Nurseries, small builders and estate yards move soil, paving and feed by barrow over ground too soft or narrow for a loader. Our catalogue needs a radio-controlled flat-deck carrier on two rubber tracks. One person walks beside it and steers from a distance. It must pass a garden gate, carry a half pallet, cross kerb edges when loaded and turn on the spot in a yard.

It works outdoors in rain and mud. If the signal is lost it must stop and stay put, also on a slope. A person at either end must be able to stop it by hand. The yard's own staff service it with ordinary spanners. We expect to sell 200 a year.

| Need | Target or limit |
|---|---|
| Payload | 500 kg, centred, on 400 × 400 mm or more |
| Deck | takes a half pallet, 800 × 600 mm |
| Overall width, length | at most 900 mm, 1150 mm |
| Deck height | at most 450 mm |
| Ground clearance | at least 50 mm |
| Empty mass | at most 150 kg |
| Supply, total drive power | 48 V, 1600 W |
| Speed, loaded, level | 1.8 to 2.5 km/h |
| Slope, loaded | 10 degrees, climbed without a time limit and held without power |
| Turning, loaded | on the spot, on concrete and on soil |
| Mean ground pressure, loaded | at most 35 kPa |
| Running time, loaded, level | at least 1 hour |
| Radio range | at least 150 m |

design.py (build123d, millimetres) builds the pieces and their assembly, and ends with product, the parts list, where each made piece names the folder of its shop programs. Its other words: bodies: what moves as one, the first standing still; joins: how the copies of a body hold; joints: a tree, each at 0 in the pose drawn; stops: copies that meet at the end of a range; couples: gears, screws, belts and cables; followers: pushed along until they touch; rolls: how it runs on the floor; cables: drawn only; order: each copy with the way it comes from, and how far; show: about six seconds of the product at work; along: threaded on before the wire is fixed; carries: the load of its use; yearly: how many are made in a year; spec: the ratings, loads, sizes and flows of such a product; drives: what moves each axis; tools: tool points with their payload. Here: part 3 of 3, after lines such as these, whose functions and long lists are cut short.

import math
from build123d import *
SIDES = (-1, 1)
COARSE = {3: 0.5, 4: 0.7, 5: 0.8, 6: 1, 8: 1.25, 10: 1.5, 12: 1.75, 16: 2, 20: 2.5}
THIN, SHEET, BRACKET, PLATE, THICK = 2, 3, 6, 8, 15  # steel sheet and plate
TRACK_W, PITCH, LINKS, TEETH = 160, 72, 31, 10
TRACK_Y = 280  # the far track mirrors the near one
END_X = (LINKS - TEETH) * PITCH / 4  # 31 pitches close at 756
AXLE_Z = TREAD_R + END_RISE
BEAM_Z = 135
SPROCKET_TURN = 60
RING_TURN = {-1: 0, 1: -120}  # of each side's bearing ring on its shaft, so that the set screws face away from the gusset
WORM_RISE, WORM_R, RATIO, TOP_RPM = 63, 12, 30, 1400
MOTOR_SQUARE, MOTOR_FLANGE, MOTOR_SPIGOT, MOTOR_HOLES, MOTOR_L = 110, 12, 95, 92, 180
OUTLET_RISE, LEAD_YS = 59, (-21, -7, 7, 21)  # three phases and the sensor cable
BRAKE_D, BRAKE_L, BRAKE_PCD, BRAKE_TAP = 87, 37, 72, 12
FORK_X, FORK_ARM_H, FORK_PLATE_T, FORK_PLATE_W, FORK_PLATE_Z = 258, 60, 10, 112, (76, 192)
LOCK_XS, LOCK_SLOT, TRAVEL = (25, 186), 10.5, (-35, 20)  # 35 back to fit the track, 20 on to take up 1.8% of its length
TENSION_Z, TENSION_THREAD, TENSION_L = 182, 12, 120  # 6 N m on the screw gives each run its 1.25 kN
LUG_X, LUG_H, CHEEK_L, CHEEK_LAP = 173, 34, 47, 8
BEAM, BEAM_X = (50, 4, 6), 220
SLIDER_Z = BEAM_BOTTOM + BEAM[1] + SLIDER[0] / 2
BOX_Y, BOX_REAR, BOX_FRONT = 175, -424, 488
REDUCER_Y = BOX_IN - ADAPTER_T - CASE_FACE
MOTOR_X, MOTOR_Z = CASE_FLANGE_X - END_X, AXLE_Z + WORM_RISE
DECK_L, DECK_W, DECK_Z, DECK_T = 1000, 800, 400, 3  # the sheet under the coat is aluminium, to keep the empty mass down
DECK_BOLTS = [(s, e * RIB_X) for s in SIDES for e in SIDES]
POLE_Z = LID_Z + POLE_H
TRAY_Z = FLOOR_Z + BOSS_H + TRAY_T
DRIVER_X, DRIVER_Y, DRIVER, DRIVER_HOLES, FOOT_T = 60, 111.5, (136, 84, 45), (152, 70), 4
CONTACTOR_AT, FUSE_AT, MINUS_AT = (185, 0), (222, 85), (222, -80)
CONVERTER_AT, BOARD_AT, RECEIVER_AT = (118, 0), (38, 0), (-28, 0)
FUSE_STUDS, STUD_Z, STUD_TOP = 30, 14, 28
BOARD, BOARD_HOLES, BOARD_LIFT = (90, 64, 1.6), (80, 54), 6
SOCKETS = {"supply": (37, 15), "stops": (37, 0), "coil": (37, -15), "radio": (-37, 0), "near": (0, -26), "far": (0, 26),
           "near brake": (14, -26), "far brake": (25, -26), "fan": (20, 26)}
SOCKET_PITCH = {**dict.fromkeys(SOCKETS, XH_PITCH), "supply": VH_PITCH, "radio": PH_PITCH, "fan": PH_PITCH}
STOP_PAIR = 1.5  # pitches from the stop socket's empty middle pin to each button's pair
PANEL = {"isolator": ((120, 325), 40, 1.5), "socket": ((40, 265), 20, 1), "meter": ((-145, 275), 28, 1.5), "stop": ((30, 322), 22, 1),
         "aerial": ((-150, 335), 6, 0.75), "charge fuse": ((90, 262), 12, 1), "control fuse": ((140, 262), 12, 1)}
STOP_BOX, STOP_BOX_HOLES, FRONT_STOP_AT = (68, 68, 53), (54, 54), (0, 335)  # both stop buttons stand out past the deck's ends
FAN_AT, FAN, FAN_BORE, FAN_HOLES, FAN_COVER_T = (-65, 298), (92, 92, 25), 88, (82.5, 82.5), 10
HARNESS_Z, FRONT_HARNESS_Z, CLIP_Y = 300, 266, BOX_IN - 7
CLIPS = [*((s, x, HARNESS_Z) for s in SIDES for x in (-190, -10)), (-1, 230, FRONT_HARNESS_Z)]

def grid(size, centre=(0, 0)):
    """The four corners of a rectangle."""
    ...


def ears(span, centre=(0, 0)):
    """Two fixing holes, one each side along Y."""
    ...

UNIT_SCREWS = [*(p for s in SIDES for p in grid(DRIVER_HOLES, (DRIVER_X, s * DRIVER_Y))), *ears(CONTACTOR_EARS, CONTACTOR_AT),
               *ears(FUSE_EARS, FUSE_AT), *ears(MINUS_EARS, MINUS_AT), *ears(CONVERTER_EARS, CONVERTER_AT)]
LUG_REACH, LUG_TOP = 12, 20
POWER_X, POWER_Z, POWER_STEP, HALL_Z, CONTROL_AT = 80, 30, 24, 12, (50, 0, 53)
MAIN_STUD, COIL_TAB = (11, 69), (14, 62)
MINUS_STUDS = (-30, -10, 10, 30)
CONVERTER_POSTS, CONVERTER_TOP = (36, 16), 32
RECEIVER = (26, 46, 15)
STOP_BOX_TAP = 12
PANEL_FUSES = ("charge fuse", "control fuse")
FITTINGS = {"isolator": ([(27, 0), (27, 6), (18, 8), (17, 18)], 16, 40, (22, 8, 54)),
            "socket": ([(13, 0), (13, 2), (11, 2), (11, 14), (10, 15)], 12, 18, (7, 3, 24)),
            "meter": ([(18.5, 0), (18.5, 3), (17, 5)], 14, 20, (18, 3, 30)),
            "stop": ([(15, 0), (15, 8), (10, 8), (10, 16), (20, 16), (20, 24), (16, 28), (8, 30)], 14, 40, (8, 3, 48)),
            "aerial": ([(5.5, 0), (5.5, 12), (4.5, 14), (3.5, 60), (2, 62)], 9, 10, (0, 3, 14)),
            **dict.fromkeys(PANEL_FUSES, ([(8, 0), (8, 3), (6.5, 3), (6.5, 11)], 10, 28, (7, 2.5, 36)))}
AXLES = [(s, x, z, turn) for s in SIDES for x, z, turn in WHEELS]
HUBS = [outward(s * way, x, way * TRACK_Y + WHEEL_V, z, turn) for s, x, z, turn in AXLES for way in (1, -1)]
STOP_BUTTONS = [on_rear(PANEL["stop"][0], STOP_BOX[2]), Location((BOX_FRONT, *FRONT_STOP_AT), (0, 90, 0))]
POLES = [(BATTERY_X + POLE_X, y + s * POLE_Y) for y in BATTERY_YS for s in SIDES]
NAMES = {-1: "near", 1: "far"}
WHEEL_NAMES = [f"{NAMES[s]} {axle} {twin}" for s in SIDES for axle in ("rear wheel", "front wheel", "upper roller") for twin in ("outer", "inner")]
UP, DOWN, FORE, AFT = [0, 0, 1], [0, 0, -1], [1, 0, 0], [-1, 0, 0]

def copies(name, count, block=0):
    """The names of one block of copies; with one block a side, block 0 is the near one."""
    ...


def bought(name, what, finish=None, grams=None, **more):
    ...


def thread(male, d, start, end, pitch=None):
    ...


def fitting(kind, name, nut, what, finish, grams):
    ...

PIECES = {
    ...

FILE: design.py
    **bought("Motor driver", "brushless motor driver 48 V 30 A, 60 A peak, with Hall and thermistor inputs, regenerative braking, "
             "current limit and low-voltage cut-off", "aluminium", 520),
    **bought("Fan", "axial fan 92x92x25, 24 V 4 W, 100 m3/h, IP55", "black plastic", 110),
    **bought("Fan cover", "louvred vent cover for a 92 fan, with mesh and gasket, IP44", "#1b1c1d plastic", 30, material="ABS"),
    **bought("Stop box", "open-backed push-button box 68x68x53 with gasket, one hole of 22", "yellow plastic", 60, material="PC", threads=[
        thread(False, 4, (x, y, 0), (x, y, STOP_BOX_TAP)) for x, y in grid(STOP_BOX_HOLES)]),
    **bought("Contactor", "DC contactor 100 A, coil 24 V 4 W", "black plastic", 210),
    **bought("Fuse holder", "MIDI fuse holder 58 V", "black plastic", 45, threads=[
        thread(True, 5, (x, y, STUD_Z), (x, y, STUD_TOP)) for x, y in ears(FUSE_STUDS)]),
    **bought("Main fuse", "MIDI fuse 58 V 60 A", "yellow plastic", 5),
    **bought("Minus bar", "terminal bus bar 100 A, four studs M6", "brass", 80),
    **bought("Converter", "isolated DC-DC converter 48 V (36 to 72) to 24 V 3 A", "aluminium", 110),
    **bought("Receiver", "radio receiver 2.4 GHz 5 V with failsafe, 200 m", "black plastic", 15),
    **fitting("isolator", "Isolator", "Isolator nut", "battery isolator switch 48 V 100 A", "#c0281e plastic", 130),
    **fitting("socket", "Charge socket", "Socket nut", "keyed charge socket GX20, two poles 10 A, with cap", "nickel", 25),
    **fitting("meter", "Meter", "Meter nut", "panel voltmeter 48 V", "black plastic", 20),
    **fitting("stop", "Stop button", "Button nut", "latching emergency stop switch 22 mm, normally closed, 3 A", "#c0281e plastic", 45),
    **fitting("aerial", "Aerial", "Aerial nut", "bulkhead stub antenna 2.4 GHz", "black plastic", 12),
    **fitting("charge fuse", "Charge fuse", "Charge fuse nut", "sealed panel fuse holder with 5x20 ceramic fuse 10 A", "black plastic", 8),
    **fitting("control fuse", "Control fuse", "Control fuse nut", "sealed panel fuse holder with 5x20 ceramic fuse 3.15 A", "black plastic", 8),
}

RATED, PEAK = 110, 240  # N m at a sprocket: at the motor's lasting current, and at the driver's limit
BODIES, JOINTS, COUPLES, STOPS, DRIVES = {"frame": []}, [], [], [], []
for k, s in enumerate(SIDES):
    side, n, y = NAMES[s], k + 1, s * TRACK_Y
    BODIES[f"{side} sprocket"] = [f"{name}-{n}" for name in ("Sprocket", "Drive shaft", "Sprocket key", "End washer", "End screw", "Reducer key",
                                                             "Shaft shim", "Shaft circlip", "Flange bearing ring", "Reducer wheel")] + copies("Set screw", 2, k)
    BODIES[f"{side} rotor"] = [f"{name}-{n}" for name in ("Motor rotor", "Motor key", "Reducer worm", "Worm screw", "Brake disc", "Brake key")]
    BODIES[f"{side} fork"] = [*(f"{name}-{n}" for name in ("Slider", "Fork plate", "Idler axle")), *copies("Idler spacer", 3, k),
                              *(c for name in ("Slide nut", "Lock washer", "Lock bolt", "Fork arm", "Idler bearing inner", "Idler washer", "Idler nut")
                                for c in copies(name, 2, k))]
    BODIES[f"{side} idler"] = [f"Idler-{n}", f"Idler circlip-{n}", *copies("Idler bearing outer", 2, k)]
    BODIES[f"{side} screw"] = [f"Tension screw-{n}"]
    # Jam nut and lock bolts are slackened to set the tension; they have no joints of their own
    JOINTS += [
        {"name": f"{side} drive", "type": "hinge", "on": "frame", "moves": f"{side} sprocket", "at": [-END_X, y, AXLE_Z], "axis": [0, 1, 0]},
        {"name": f"{side} rotor", "type": "hinge", "on": "frame", "moves": f"{side} rotor", "at": [MOTOR_X, s * REDUCER_Y, MOTOR_Z], "axis": FORE},
        {"name": f"{side} screw", "type": "screw", "on": "frame", "moves": f"{side} screw", "at": [LUG_X, y, TENSION_Z], "axis": FORE,
         "pitch": COARSE[TENSION_THREAD], "range": [360 * mm / COARSE[TENSION_THREAD] for mm in (LUG_X - FORK_X - 2, TRAVEL[1])], "comes_out": True},
        {"name": f"{side} tension", "type": "slide", "on": "frame", "moves": f"{side} fork", "at": [BEAM_X, y, SLIDER_Z], "axis": FORE,
         "range": list(TRAVEL), "holds_by": [f"Lock washer-{2 * n}", f"Side beam-{n}"]},
        {"name": f"{side} idler", "type": "hinge", "on": f"{side} fork", "moves": f"{side} idler", "at": [END_X, y, AXLE_Z], "axis": [0, 1, 0]}]
    STOPS += [{"joint": f"{side} tension", "at": end, "between": [f"Lock bolt-{2 * n}", f"Side beam-{n}"]} for end in TRAVEL]
    COUPLES += [
        {"follows": f"{side} rotor", "drive": f"{side} drive", "ratio": RATIO, "between": [f"Reducer worm-{n}", f"Reducer wheel-{n}"], "unit": True},
        {"follows": f"{side} idler", "drive": f"{side} drive", "between": [f"Idler-{n}", f"Sprocket-{n}"], "belt": f"Track-{n}"}]
    # The driver holds the motor to 1400 rpm, and its current to 48 A for ten seconds once it turns and 60 A from rest.
    # The board's mixer slows both motors as a turn tightens, to 500 rpm in a spin. The worm doesn't lock: the brake holds the carrier on a slope.
    DRIVES.append({"joint": f"{side} drive", "by": [f"Motor stator-{n}", f"Motor rotor-{n}"], "rated": RATED, "peak": PEAK, "speed": TOP_RPM * 6 / RATIO,
                   "brake": True})
for k, (name, hub) in enumerate(zip(WHEEL_NAMES, HUBS)):
    n, side = k + 1, k // 6
    BODIES[name] = [f"Road wheel-{n}", f"Wheel circlip-{n}", f"Hub cap-{n}", *copies("Wheel bearing outer", 2, k)]
    JOINTS.append({"name": name, "type": "hinge", "on": "frame", "moves": name, "at": list(hub.position), "axis": [0, 1, 0]})
    COUPLES.append({"follows": name, "drive": f"{NAMES[SIDES[side]]} drive", "between": [f"Road wheel-{n}", f"Sprocket-{side + 1}"], "belt": f"Track-{side + 1}"})
# The track's pull keeps each fork plate on its screw.
FOLLOWERS = [{"joint": f"{NAMES[s]} tension", "between": [f"Fork plate-{k + 1}", f"Tension screw-{k + 1}"], "toward": -1} for k, s in enumerate(SIDES)]


def joined(kind, one, others):
    return [[one, other, kind] for other in others]


# Frame, forks and deck frame are MIG welded, and the weld nuts projection welded. The box's seams run all round and are dressed
# flush under the gasket; no bead is drawn
# Medium threadlocker holds every screw, rod and plain nut but those of terminals, panel fittings, tensioner and deck bolts; no join names it
# Sealant lies between each adapter and its wall and under its washers and the deck bolts', and soft butyl between deck sheet and frame; neither is drawn
BOX_SIDES = ("Near box side-1", "Far box side-1")
JOINS = [*joined("weld", "Box shell-1", [*BOX_SIDES, *copies("Boss", 6), *copies("Battery stop", 2)]),
         *[[f"Weld nut-{n}", f"Deck lug-{n}", "weld"] for n in range(1, 5)],
         *[[f"Cable clip-{n}", BOX_SIDES[s > 0], "glue"] for n, (s, _, _) in enumerate(CLIPS, 1)],
         *joined("glue", "Gasket-1", ["Box shell-1", *BOX_SIDES]), ["Battery mat-1", "Box shell-1", "glue"],
         ["Load mark-1", "Deck sheet-1", "glue"],
         ["Receiver-1", "Mounting plate-1", "glue"]]  # by adhesive foam tape
for k in range(2):
    n = k + 1
    rear_stub, front_stub = copies("Stub arm", 2, k)
    JOINS += [*joined("weld", BOX_SIDES[k], [*copies("Cross member", 2), rear_stub, front_stub, *copies("Deck support", 2, k), f"Deck rest-{n}", f"Drive stay-{n}"]),
              [rear_stub, "Cross member-1", "weld"], [front_stub, "Cross member-2", "weld"], [rear_stub, f"Drive stay-{n}", "weld"],
              *joined("weld", f"Side beam-{n}", [front_stub, *copies("Axle ear", 6, k), *copies("Lug cheek", 2, k), f"Tension lug-{n}", f"Track guard-{n}"]),
              *joined("weld", f"Drive plate-{n}", [f"Side beam-{n}", f"Drive stay-{n}", rear_stub]),
              *joined("weld", f"Drive gusset-{n}", [BOX_SIDES[k], f"Drive plate-{n}"]),
              *joined("weld", f"Tension lug-{n}", copies("Lug cheek", 2, k)),
              *joined("weld", f"Fork plate-{n}", [f"Slider-{n}", *copies("Fork arm", 2, k)]),
              *joined("weld", f"Slider-{n}", copies("Slide nut", 2, k)),
              *[[stringer, rib, "weld"] for stringer in copies("Deck stringer", 2, k) for rib in (f"Deck rib-{n}", "Deck rib-3")],
              *joined("weld", f"Side rail-{n}", [*copies("End rail", 2), *copies("Outrigger", 3, k), *copies("Rail cap", 2, k)]),
              *joined("weld", f"Deck spine-{n}", [*copies("End rail", 2), *copies("Deck rib", 4), *copies("Outrigger", 3, k)]),
              *joined("weld", f"Deck rib-{n}", [f"Deck lug-{n}", f"Deck lug-{n + 2}"]),
              *joined("crimp", f"Side rail-{n}", copies("Rivet nut", 4, k)), [f"End rail-{n}", f"Rivet nut-{8 + n}", "crimp"],
              *joined("press", f"Cross member-{n}", [f"Cross plug-{n}", f"Cross plug-{n + 2}"]), [f"Side beam-{n}", f"Beam plug-{n}", "press"],
              *joined("press", f"Idler-{n}", copies("Idler bearing outer", 2, k)), [f"Idler circlip-{n}", f"Idler-{n}", "snap"],
              [f"Shaft circlip-{n}", f"Drive shaft-{n}", "snap"], [f"Shaft seal-{n}", f"Reducer adapter-{n}", "press"]]
for k in range(len(AXLES)):
    JOINS += joined("weld", f"Axle sleeve-{k + 1}", copies("Axle ear", 2, k))
for k in range(len(HUBS)):
    JOINS += [*joined("press", f"Road wheel-{k + 1}", copies("Wheel bearing outer", 2, k)),
              *joined("snap", f"Road wheel-{k + 1}", [f"Wheel circlip-{k + 1}", f"Hub cap-{k + 1}"])]


def put(names, way=None, travel=None, **more):
    names = [names] if isinstance(names, str) else list(names)
    return {"put": names, **({"from": way, "travel": travel} if way else {}), **more}


def group(name, *steps):
    return {"group": name, "steps": list(steps)}


def across(mm):
    return [0, mm, 0]


def bearing(kind, n):
    return [f"{kind} bearing outer-{n}", f"{kind} bearing inner-{n}"]


def frame_steps():
    """Windows, tabs and pegs find each other; a jig holds the beams parallel and the gussets in place for welding."""
    steps = [put("Box shell-1"), put(copies("Boss", 6) + copies("Cross member", 2) + copies("Battery stop", 2), UP, 320)]
    for k, s in enumerate(SIDES):
        n, lower, out = k + 1, range(6 * k + 1, 6 * k + 5), across(s)
        steps += [put(BOX_SIDES[k], out, 140), put(copies("Stub arm", 2, k), out, 100), put(f"Drive stay-{n}", out, 80),
                  group(f"{NAMES[s]} beam", put(f"Side beam-{n}"), put([f"Track guard-{n}", *(f"Axle ear-{i}" for i in lower)], DOWN, 30),
                        put(copies("Axle ear", 2, 3 * k + 2), UP, 30), put(copies("Axle sleeve", 3, k), out, 80),
                        put(f"Tension lug-{n}", UP, 60), put(copies("Lug cheek", 2, k), UP, 70), put(f"Drive plate-{n}", across(-s), 30)),
                  put(f"@{NAMES[s]} beam", out, 40), put(f"Drive gusset-{n}", AFT, 30), put([f"Deck rest-{n}", *copies("Deck support", 2, k)], UP, 60)]
    return steps


def wheel_steps(k, s):
    """The inner twins go in between beam and box, and each axle is pushed through both twins from outside."""
    steps, out = [], across(s)
    for a in range(3 * k, 3 * k + 3):
        away = [[0, 0, 110], across(220 * s)] if AXLES[a][2] > BEAM_Z else [[0, 0, -160]]
        outer, inner = 2 * a + 1, 2 * a + 2
        for n, way in ((outer, out), (inner, across(-s))):
            steps.append(group(f"wheel {n}", put(f"Road wheel-{n}"), put(bearing("Wheel", 2 * n - 1), way, 45),
                               put(bearing("Wheel", 2 * n), way, 30), put(f"Wheel circlip-{n}", way, 15)))
        steps += [put(f"@wheel {inner}", path=[across(-8 * s), *away]), put(f"@wheel {outer}", out, 60), put(f"Wheel axle-{a + 1}", out, 170),
                  put(f"Wheel washer-{a + 1}", path=[across(-20 * s), *away]), put(f"Wheel nut-{a + 1}", path=[across(-17 * s), *away]),
                  put(f"Hub cap-{inner}", path=[across(-16 * s), *away]), put(f"Hub cap-{outer}", out, 25)]
    return steps


def fork_steps(k, s):
    n, out, back = k + 1, across(s), across(-s)
    return [group(f"idler {n}", put(f"Idler-{n}"), put(bearing("Idler", 2 * n - 1), out, 65), put(f"Idler spacer-{3 * n - 1}", out, 50),
                  put(bearing("Idler", 2 * n), out, 30), put(f"Idler circlip-{n}", out, 15), put(f"Idler spacer-{3 * n}", out, 15),
                  put(f"Idler spacer-{3 * n - 2}", back, 15)),
            group(f"fork {n}", put(f"Slider-{n}"), put(f"Slide nut-{2 * n - 1}", AFT, 100), put(f"Slide nut-{2 * n}", FORE, 100),
                  put(f"Fork plate-{n}", FORE, 20), put(copies("Fork arm", 2, k), FORE, 20)),
            group(f"tensioner {n}", put(f"@fork {n}"), put(f"@idler {n}", FORE, 140), put(f"Idler axle-{n}", out, 150),
                  put(f"Idler washer-{2 * n - 1}", out, 40), put(f"Idler nut-{2 * n - 1}", out, 40),
                  put(f"Idler washer-{2 * n}", back, 40), put(f"Idler nut-{2 * n}", back, 40)),
            put(f"Tension screw-{n}", path=[[-90, 0, 0], [0, 0, 200]]), put(f"Jam nut-{n}", path=[[75, 0, 0], [0, 0, 200]]),
            put(f"@tensioner {n}", FORE, 480), put(copies("Lock washer", 2, k), DOWN, 60), put(copies("Lock bolt", 2, k), DOWN, 80)]


def drive_steps(k, s):
    """The flange bearing's bolts are nipped up first and tightened once the shaft has lined it up."""
    n, out, back = k + 1, across(s), across(-s)
    lift_out = [across(-54 * s), [52, 0, 0], [0, 0, 320]]
    key_way, *set_ways = [[math.cos(a), 0, math.sin(a)] for a in (math.radians(SPROCKET_TURN + s * turn) for turn in (0, RING_TURN[s], RING_TURN[s] + 120))]
    return [group(f"adapter {n}", put(f"Reducer adapter-{n}"), put(f"Shaft seal-{n}", out, 15)),
            group(f"motor {n}", put([f"Motor stator-{n}", f"Motor rotor-{n}"]), put([f"Motor key-{n}", f"Brake key-{n}"], DOWN, 60),
                  put([f"Brake body-{n}", f"Brake disc-{n}"], FORE, 30), put(copies("Brake screw", 3, k), FORE, 55)),
            group(f"drive {n}", put([f"Reducer {part}-{n}" for part in ("case", "wheel", "worm")]), put(f"@motor {n}", FORE, 55),
                  put(copies("Motor screw", 4, k), FORE, 240), put(f"Worm screw-{n}", UP, 60), put(f"@adapter {n}", out, 20)),
            put(f"@drive {n}", path=lift_out), *[put(copies(name, 4, k), path=[across(40 * s), [0, 0, 140]]) for name in ("Reducer washer", "Reducer screw")],
            put([f"Flange bearing-{n}", f"Flange bearing ring-{n}"], UP, 300), put(copies("Bearing bolt", 4, k), out, 70),
            put(copies("Bearing washer", 4, k), back, 20), put(copies("Bearing nut", 4, k), back, 18),
            group(f"shaft {n}", put(f"Drive shaft-{n}"), put(f"Sprocket key-{n}", key_way, 20)), put(f"@shaft {n}", out, 260),
            *[put(name, way, 12) for name, way in zip(copies("Set screw", 2, k), set_ways)],
            put(f"Reducer key-{n}", path=[across(-90 * s), [0, 0, 260]]),
            *[put(f"Shaft {ring}-{n}", path=[across(-20 * s), [0, 0, 280]]) for ring in ("shim", "circlip")],
            put(f"Sprocket-{n}", out, 70), put(f"End washer-{n}", out, 30), put(f"End screw-{n}", out, 40)]


PANEL_PIECES = (("Isolator", "Isolator nut"), ("Charge socket", "Socket nut"), ("Meter", "Meter nut"), ("Aerial", "Aerial nut"),
                ("Charge fuse", "Charge fuse nut"), ("Control fuse", "Control fuse nut"))
ORDER = [
    *frame_steps(),
    *[step for k, s in enumerate(SIDES) for step in (
        put(copies("Cross plug", 2, k), across(s), 25), put(f"Beam plug-{k + 1}", path=[[-20, 0, 0], across(60 * s)]),
        *fork_steps(k, s), *drive_steps(k, s), *wheel_steps(k, s),
        put(f"Track-{k + 1}", in_place="wound"))],
    put([f"{name}-1" for name, _ in PANEL_PIECES], AFT, 70), put([f"{nut}-1" for _, nut in PANEL_PIECES], FORE, 70),
    put("Fan-1", FORE, 30), put("Fan cover-1", AFT, 30), put(copies("Fan screw", 4), AFT, 55), put(copies("Fan nut", 4), FORE, 30),
    group("rear stop", put("Stop box-1"), put("Stop button-1", AFT, 60), put("Button nut-1", FORE, 60)),
    put("@rear stop", AFT, 40), put(copies("Stop box screw", 4), FORE, 30), put("Stop button-2", FORE, 60), put("Button nut-2", AFT, 60),
    group("electrics", put("Mounting plate-1"),
          put([*copies("Motor driver", 2), "Contactor-1", "Fuse holder-1", "Minus bar-1", "Converter-1", "Receiver-1", *copies("Board spacer", 4)], UP, 30),
          put([*copies("Unit screw", len(UNIT_SCREWS)), "Control board-1", "Main fuse-1"], UP, 80), put(copies("Fuse washer", 2), UP, 80),
          put(copies("Board screw", 4) + copies("Fuse nut", 2), UP, 80)),
    put("@electrics", UP, 280), put(copies("Plate screw", 4), UP, 280),
    *[put(f"Cable clip-{n}", path=[across(-15 * s), [0, 0, 130]]) for n, (s, _, _) in enumerate(CLIPS, 1)],
    *[step for n, s in enumerate(SIDES, 1) for step in (put(f"Breather-{n}", across(s), 40), put(f"Breather nut-{n}", path=[across(-15 * s), [0, 0, 110]]))],
    put("Battery mat-1", UP, 320), put(copies("Battery", 4), UP, 320),
    put(copies("Battery rod", 2), UP, 290), put("Battery clamp-1", UP, 150), put(copies("Clamp washer", 2), UP, 150), put(copies("Clamp nut", 2), UP, 150),
    put(copies("Battery link", 3) + copies("Cable lug", 2), UP, 160), put(copies("Pole washer", 8), UP, 160), put(copies("Pole screw", 8), UP, 160),
    put("Gasket-1", UP, 20),
    *[group(f"lug {n}", put(f"Deck lug-{n}"), put(f"Weld nut-{n}", across(-s), 20)) for n, (s, _) in enumerate(DECK_BOLTS, 1)],
    group("deck frame", put(copies("Side rail", 2)), put(copies("End rail", 2) + copies("Outrigger", 6) + copies("Deck rib", 4), UP, 40),
          put(copies("Deck spine", 2) + copies("Deck stringer", 4), UP, 40), put(copies("Rail cap", 4), UP, 40),
          *[put(f"@lug {n}", DOWN, 40) for n in range(1, 5)], put(copies("Rivet nut", 10), UP, 25)),
    group("deck", put("@deck frame"), put("Deck sheet-1", UP, 20), put(copies("Deck screw", 10), UP, 30), put("Load mark-1", UP, 30)),
    put("@deck", UP, 70), *[put(copies(name, 2, k), across(s), 240) for k, s in enumerate(SIDES) for name in ("Deck washer", "Deck bolt")],
]


def lead(d, colour, *corners):
    """A cable in the box along straight runs, bent at four diameters."""
    corners = [Vector(*c) for c in corners]
    ways = [(b - a).normalized() for a, b in zip(corners, corners[1:])]
    through = [(corners[0], ways[0])]
    for corner, before, after in zip(corners[1:], ways, ways[1:]):
        back = 4 * d * math.tan(math.radians(before.get_angle(after)) / 2)
        through += [(corner - before * back, before), (corner + after * back, after)]
    through.append((corners[-1], ways[-1]))
    return {"d": d, "finish": f"{colour} plastic", "through": [["frame", list(at), list(way)] for at, way in through]}


def terminal(unit, x, y, z):
    return (unit[0] + x, unit[1] + y, TRAY_Z + z)


def arch(start, height, end, *over):
    """Up from one terminal, across at a height, and down on the other."""
    return [start, *[(p[0], p[1], height) for p in (start, *over, end)], end]


def socket(name, pin=0):
    """A socket of the board, or the pin so many pitches from its middle; those at the board's front edge lie along Y."""
    (x, y), shift = SOCKETS[name], pin * SOCKET_PITCH[name]
    return terminal(BOARD_AT, *((x, y + shift) if x == SOCKETS["supply"][0] else (x + shift, y)), BOARD_LIFT + BOARD[2])


def tab(kind, pole, lift=0):
    """The end of a terminal of a fitting in the rear wall: the upper one, or the lower."""
    (y, z), (spread, _, end) = PANEL[kind][0], FITTINGS[kind][3]
    return (BOX_REAR - lift + end, y, z + pole * spread / 2)


def to_panel(start, joins_at, s, lane, end):
    """Up from a terminal, along the wall of side s through its clips, each lead at a height of its own, and across to the rear wall."""
    z = HARNESS_Z + lane
    return [start, (*start[:2], z), (joins_at, s * CLIP_Y, z), (-230, s * CLIP_Y, z), (-330, *end[1:]), end]


def power_leads():
    stud, lug_x, lug_z = STUD_TOP - 4, POLES[0][0] - LUG_REACH, POLE_Z + LUG_TOP
    plus, minus = terminal(FUSE_AT, 0, FUSE_STUDS / 2 + 2.5, stud), terminal(MINUS_AT, 0, MINUS_STUDS[0] - 3, stud)
    leads = [lead(7, colour, *arch((lug_x, y, lug_z), lug_z + 32, (end[0], y, end[2])), end)
             for colour, y, end in (("red", POLES[-1][1], plus), ("black", POLES[0][1], minus))]
    leads += [lead(7, "red", *to_panel(terminal(FUSE_AT, 0, -FUSE_STUDS / 2, STUD_TOP), 110, 1, 11, tab("isolator", 1))),
              lead(7, "red", *to_panel(terminal(CONTACTOR_AT, MAIN_STUD[0], 0, MAIN_STUD[1]), 70, 1, 3, tab("isolator", -1)))]
    near, far = terminal(MINUS_AT, -3, MINUS_STUDS[1], stud), terminal(MINUS_AT, 0, MINUS_STUDS[3] + 3, stud)
    for s, to_bar in ((-1, [(195, *near[1:]), near]), (1, [(far[0], 25, far[2]), far])):
        unit = (DRIVER_X, s * DRIVER_Y)
        feed, back = (terminal(unit, POWER_X, pole * POWER_STEP / 2, POWER_Z) for pole in (1, -1))
        out = terminal(CONTACTOR_AT, -MAIN_STUD[0], 3 * s, MAIN_STUD[1] - 3)
        leads += [lead(6, "red", out, (out[0], feed[1] - 36 * s, out[2]), (out[0], *feed[1:]), feed), lead(6, "black", back, (175, *back[1:]), *to_bar)]
        for colour, y, z in zip(("yellow", "green", "blue", "grey"), LEAD_YS, (POWER_Z, POWER_Z, POWER_Z, HALL_Z)):
            start, end = (MOTOR_X + MOTOR_L, s * REDUCER_Y + y, MOTOR_Z + OUTLET_RISE), terminal(unit, -POWER_X, y, z)
            leads.append(lead(5, colour, start, (end[0] - 30, *start[1:]), (end[0] - 30, *end[1:]), end))
    return leads


def fused_leads():
    """The isolator's live stud feeds the charge fuse, and its switched one the control fuse."""
    high_plus, high_minus = (terminal(CONVERTER_AT, x, y, CONVERTER_TOP) for x, y in grid(CONVERTER_POSTS)[:1:-1])
    leads = []
    for kind, pole in zip(PANEL_FUSES, (1, -1)):
        (x, y, z), end = tab("isolator", pole), tab(kind, 1)
        leads.append(lead(2.5, "red", (x - 4, y - 4 * pole, z), (x - 4, end[1], z), (x - 4, *end[1:]), end))
    start, end = tab("charge fuse", -1), tab("socket", 1)
    leads += [lead(2.5, "red", start, (start[0] + 26, *start[1:]), (start[0] + 26, *end[1:]), end),
              lead(2.5, "black", *to_panel(terminal(MINUS_AT, 0, MINUS_STUDS[3], STUD_TOP), 40, 1, -5, tab("socket", -1))),
              lead(2.5, "red", *to_panel(high_plus, 20, 1, -11, tab("control fuse", -1))),
              lead(2.5, "black", *arch(high_minus, 205, terminal(MINUS_AT, 0, MINUS_STUDS[2], STUD_TOP)))]
    for s, colour, high in ((1, "red", high_plus), (-1, "black", high_minus)):
        tap = (high[0] + 2, high[1], high[2] - 3)
        leads.append(lead(2, colour, tap, *to_panel((tap[0] + 10, *tap[1:]), 90, -1, 2 * s - 11, tab("meter", s))))
    return leads


def control_leads():
    coax = terminal(RECEIVER_AT, 0, -RECEIVER[1] / 2, 8)
    leads = [lead(4, "grey", *arch(terminal(RECEIVER_AT, -8, 0, RECEIVER[2]), 170, socket("radio"))),
             lead(2.5, "grey", coax, *to_panel((coax[0], coax[1] - 20, coax[2]), -110, -1, 13, tab("aerial", 0)))]
    for s, colour in ((1, "red"), (-1, "black")):
        front = STOP_BUTTONS[1] * Pos(-s * FITTINGS["stop"][3][0] / 2, -1.5, 3 - FITTINGS["stop"][3][2])
        (x, y, z), lane, start = front.position, FRONT_HARNESS_Z + 2 * s, socket("stops", s / 2 - STOP_PAIR)
        leads += [lead(2, colour, *arch(terminal(CONVERTER_AT, -CONVERTER_POSTS[0] / 2, s * CONVERTER_POSTS[1] / 2, CONVERTER_TOP), 175, socket("supply", s / 2))),
                  lead(1.5, colour, *to_panel(socket("fan", s / 2), -40, -1, 7 + 2 * s, (BOX_REAR + THIN + FAN[2], FAN_AT[0] - 40, FAN_AT[1] + 28 + 2 * s))),
                  lead(2, "yellow", *to_panel(socket("stops", s / 2 + STOP_PAIR), 20, -1, 2 * s - 2, tab("stop", s, STOP_BOX[2]))),
                  lead(2, "yellow", start, (*start[:2], lane), (190, -CLIP_Y, lane), (x, -CLIP_Y, lane), (x, y - 30, z), (x, y, z)),
                  lead(2, "blue", *arch(socket("coil", s), 225 + 2 * s, terminal(CONTACTOR_AT, 0, s * COIL_TAB[0], COIL_TAB[1]))),
                  lead(4, "grey", *arch(socket(NAMES[s]), 200, terminal((DRIVER_X, s * DRIVER_Y), *CONTROL_AT)))]
        for pole in SIDES:
            end = (MOTOR_X + MOTOR_L + 25 - 2 * pole, s * (REDUCER_Y - BRAKE_D / 2), MOTOR_Z)
            leads.append(lead(2, "white", *arch(socket(f"{NAMES[s]} brake", pole / 2), MOTOR_Z + 34 + 4 * s + 2 * pole, (end[0], end[1] - 20 * s, end[2])), end))
    return leads


def drive_to(pitches, seconds):
    return {"move": {"roll": pitches * PITCH, **{f"{side} drive": pitches * 360 / TEETH for side in NAMES.values()}}, "seconds": seconds}


product = {
    "name": "Rubber-tracked electric carrier, 500 kg",
    "yearly": 200,
    "pieces": PIECES,
    "bodies": BODIES,
    "joins": JOINS,
    "joints": JOINTS,
    "stops": STOPS,
    "couples": COUPLES,
    "followers": FOLLOWERS,
    "drives": DRIVES,
    "tools": [{"on": "Deck sheet-1", "at": [0, 0, DECK_Z], "payload_kg": 500}],
    "carries": [{"on": ["Deck sheet-1"], "newtons": 4900}],  # on 400 x 400 or more
    "rolls": {"along": FORE, "wheels": []},
    # 48 V, 60 A: four blocks in series by copper links; plus through the main fuse, isolator and contactor, minus to the bar (10 mm2).
    # Each driver, 30 A: 6 mm2 from contactor and bar; three phases of 4 mm2 and a seven-core cable for its motor's Hall sensors and thermistor.
    # 48 V, 10 A: charge fuse and socket. 48 V, 3 A: isolator, control fuse, converter and meter. Both fuses are changed from outside.
    # 24 V, 3 A from the converter: the board and the fan, 0.2 A; through both stop buttons in series and a transistor each, the contactor
    # coil, 0.17 A, and the two brakes, 0.83 A each.
    # 5 V, 0.1 A on the board: processor and receiver (four cores; coax to the aerial). Four cores to each driver: ground, speed, direction, enable.
    # Each of these two leads is glued into its driver's socket, and only its own socket on the board takes its other end.
    # Either stop button, loss of the radio signal or a blown fuse drops the contactor, and the springs close the brakes; they also close at rest.
    # The fan draws about 45 m3/h in over the batteries and out past drivers, motors and reducers: with 500 kg aboard the air leaves 10 K warmer
    # on the level (220 W) and 28 K up 10 degrees (620 W). Each driver turns its current down when its motor is hot.
    # The processor's program goes in over the board's ISP header and is not written here
    # Leads end in ring terminals under the studs' nuts, in push-on tabs or in keyed plugs; only the batteries' two lugs are drawn
    "cables": power_leads() + fused_leads() + control_leads(),
    "order": ORDER,
    "show": [drive_to(TEETH, 3.2), drive_to(0, 3.2)],
    "spec": {"size": [1000, 800, 400], "grams": 150000, "volts": 48, "watts": 1600, "loads": [
        *[{"joint": f"{side} drive", "newton_metres": PEAK} for side in NAMES.values()],
        *[{"on": on, "newtons": newtons, "way": UP} for on, newtons in (("Sprocket-1", 3300), ("Idler-1", 3300), ("Road wheel-1", 2400))]]},
}
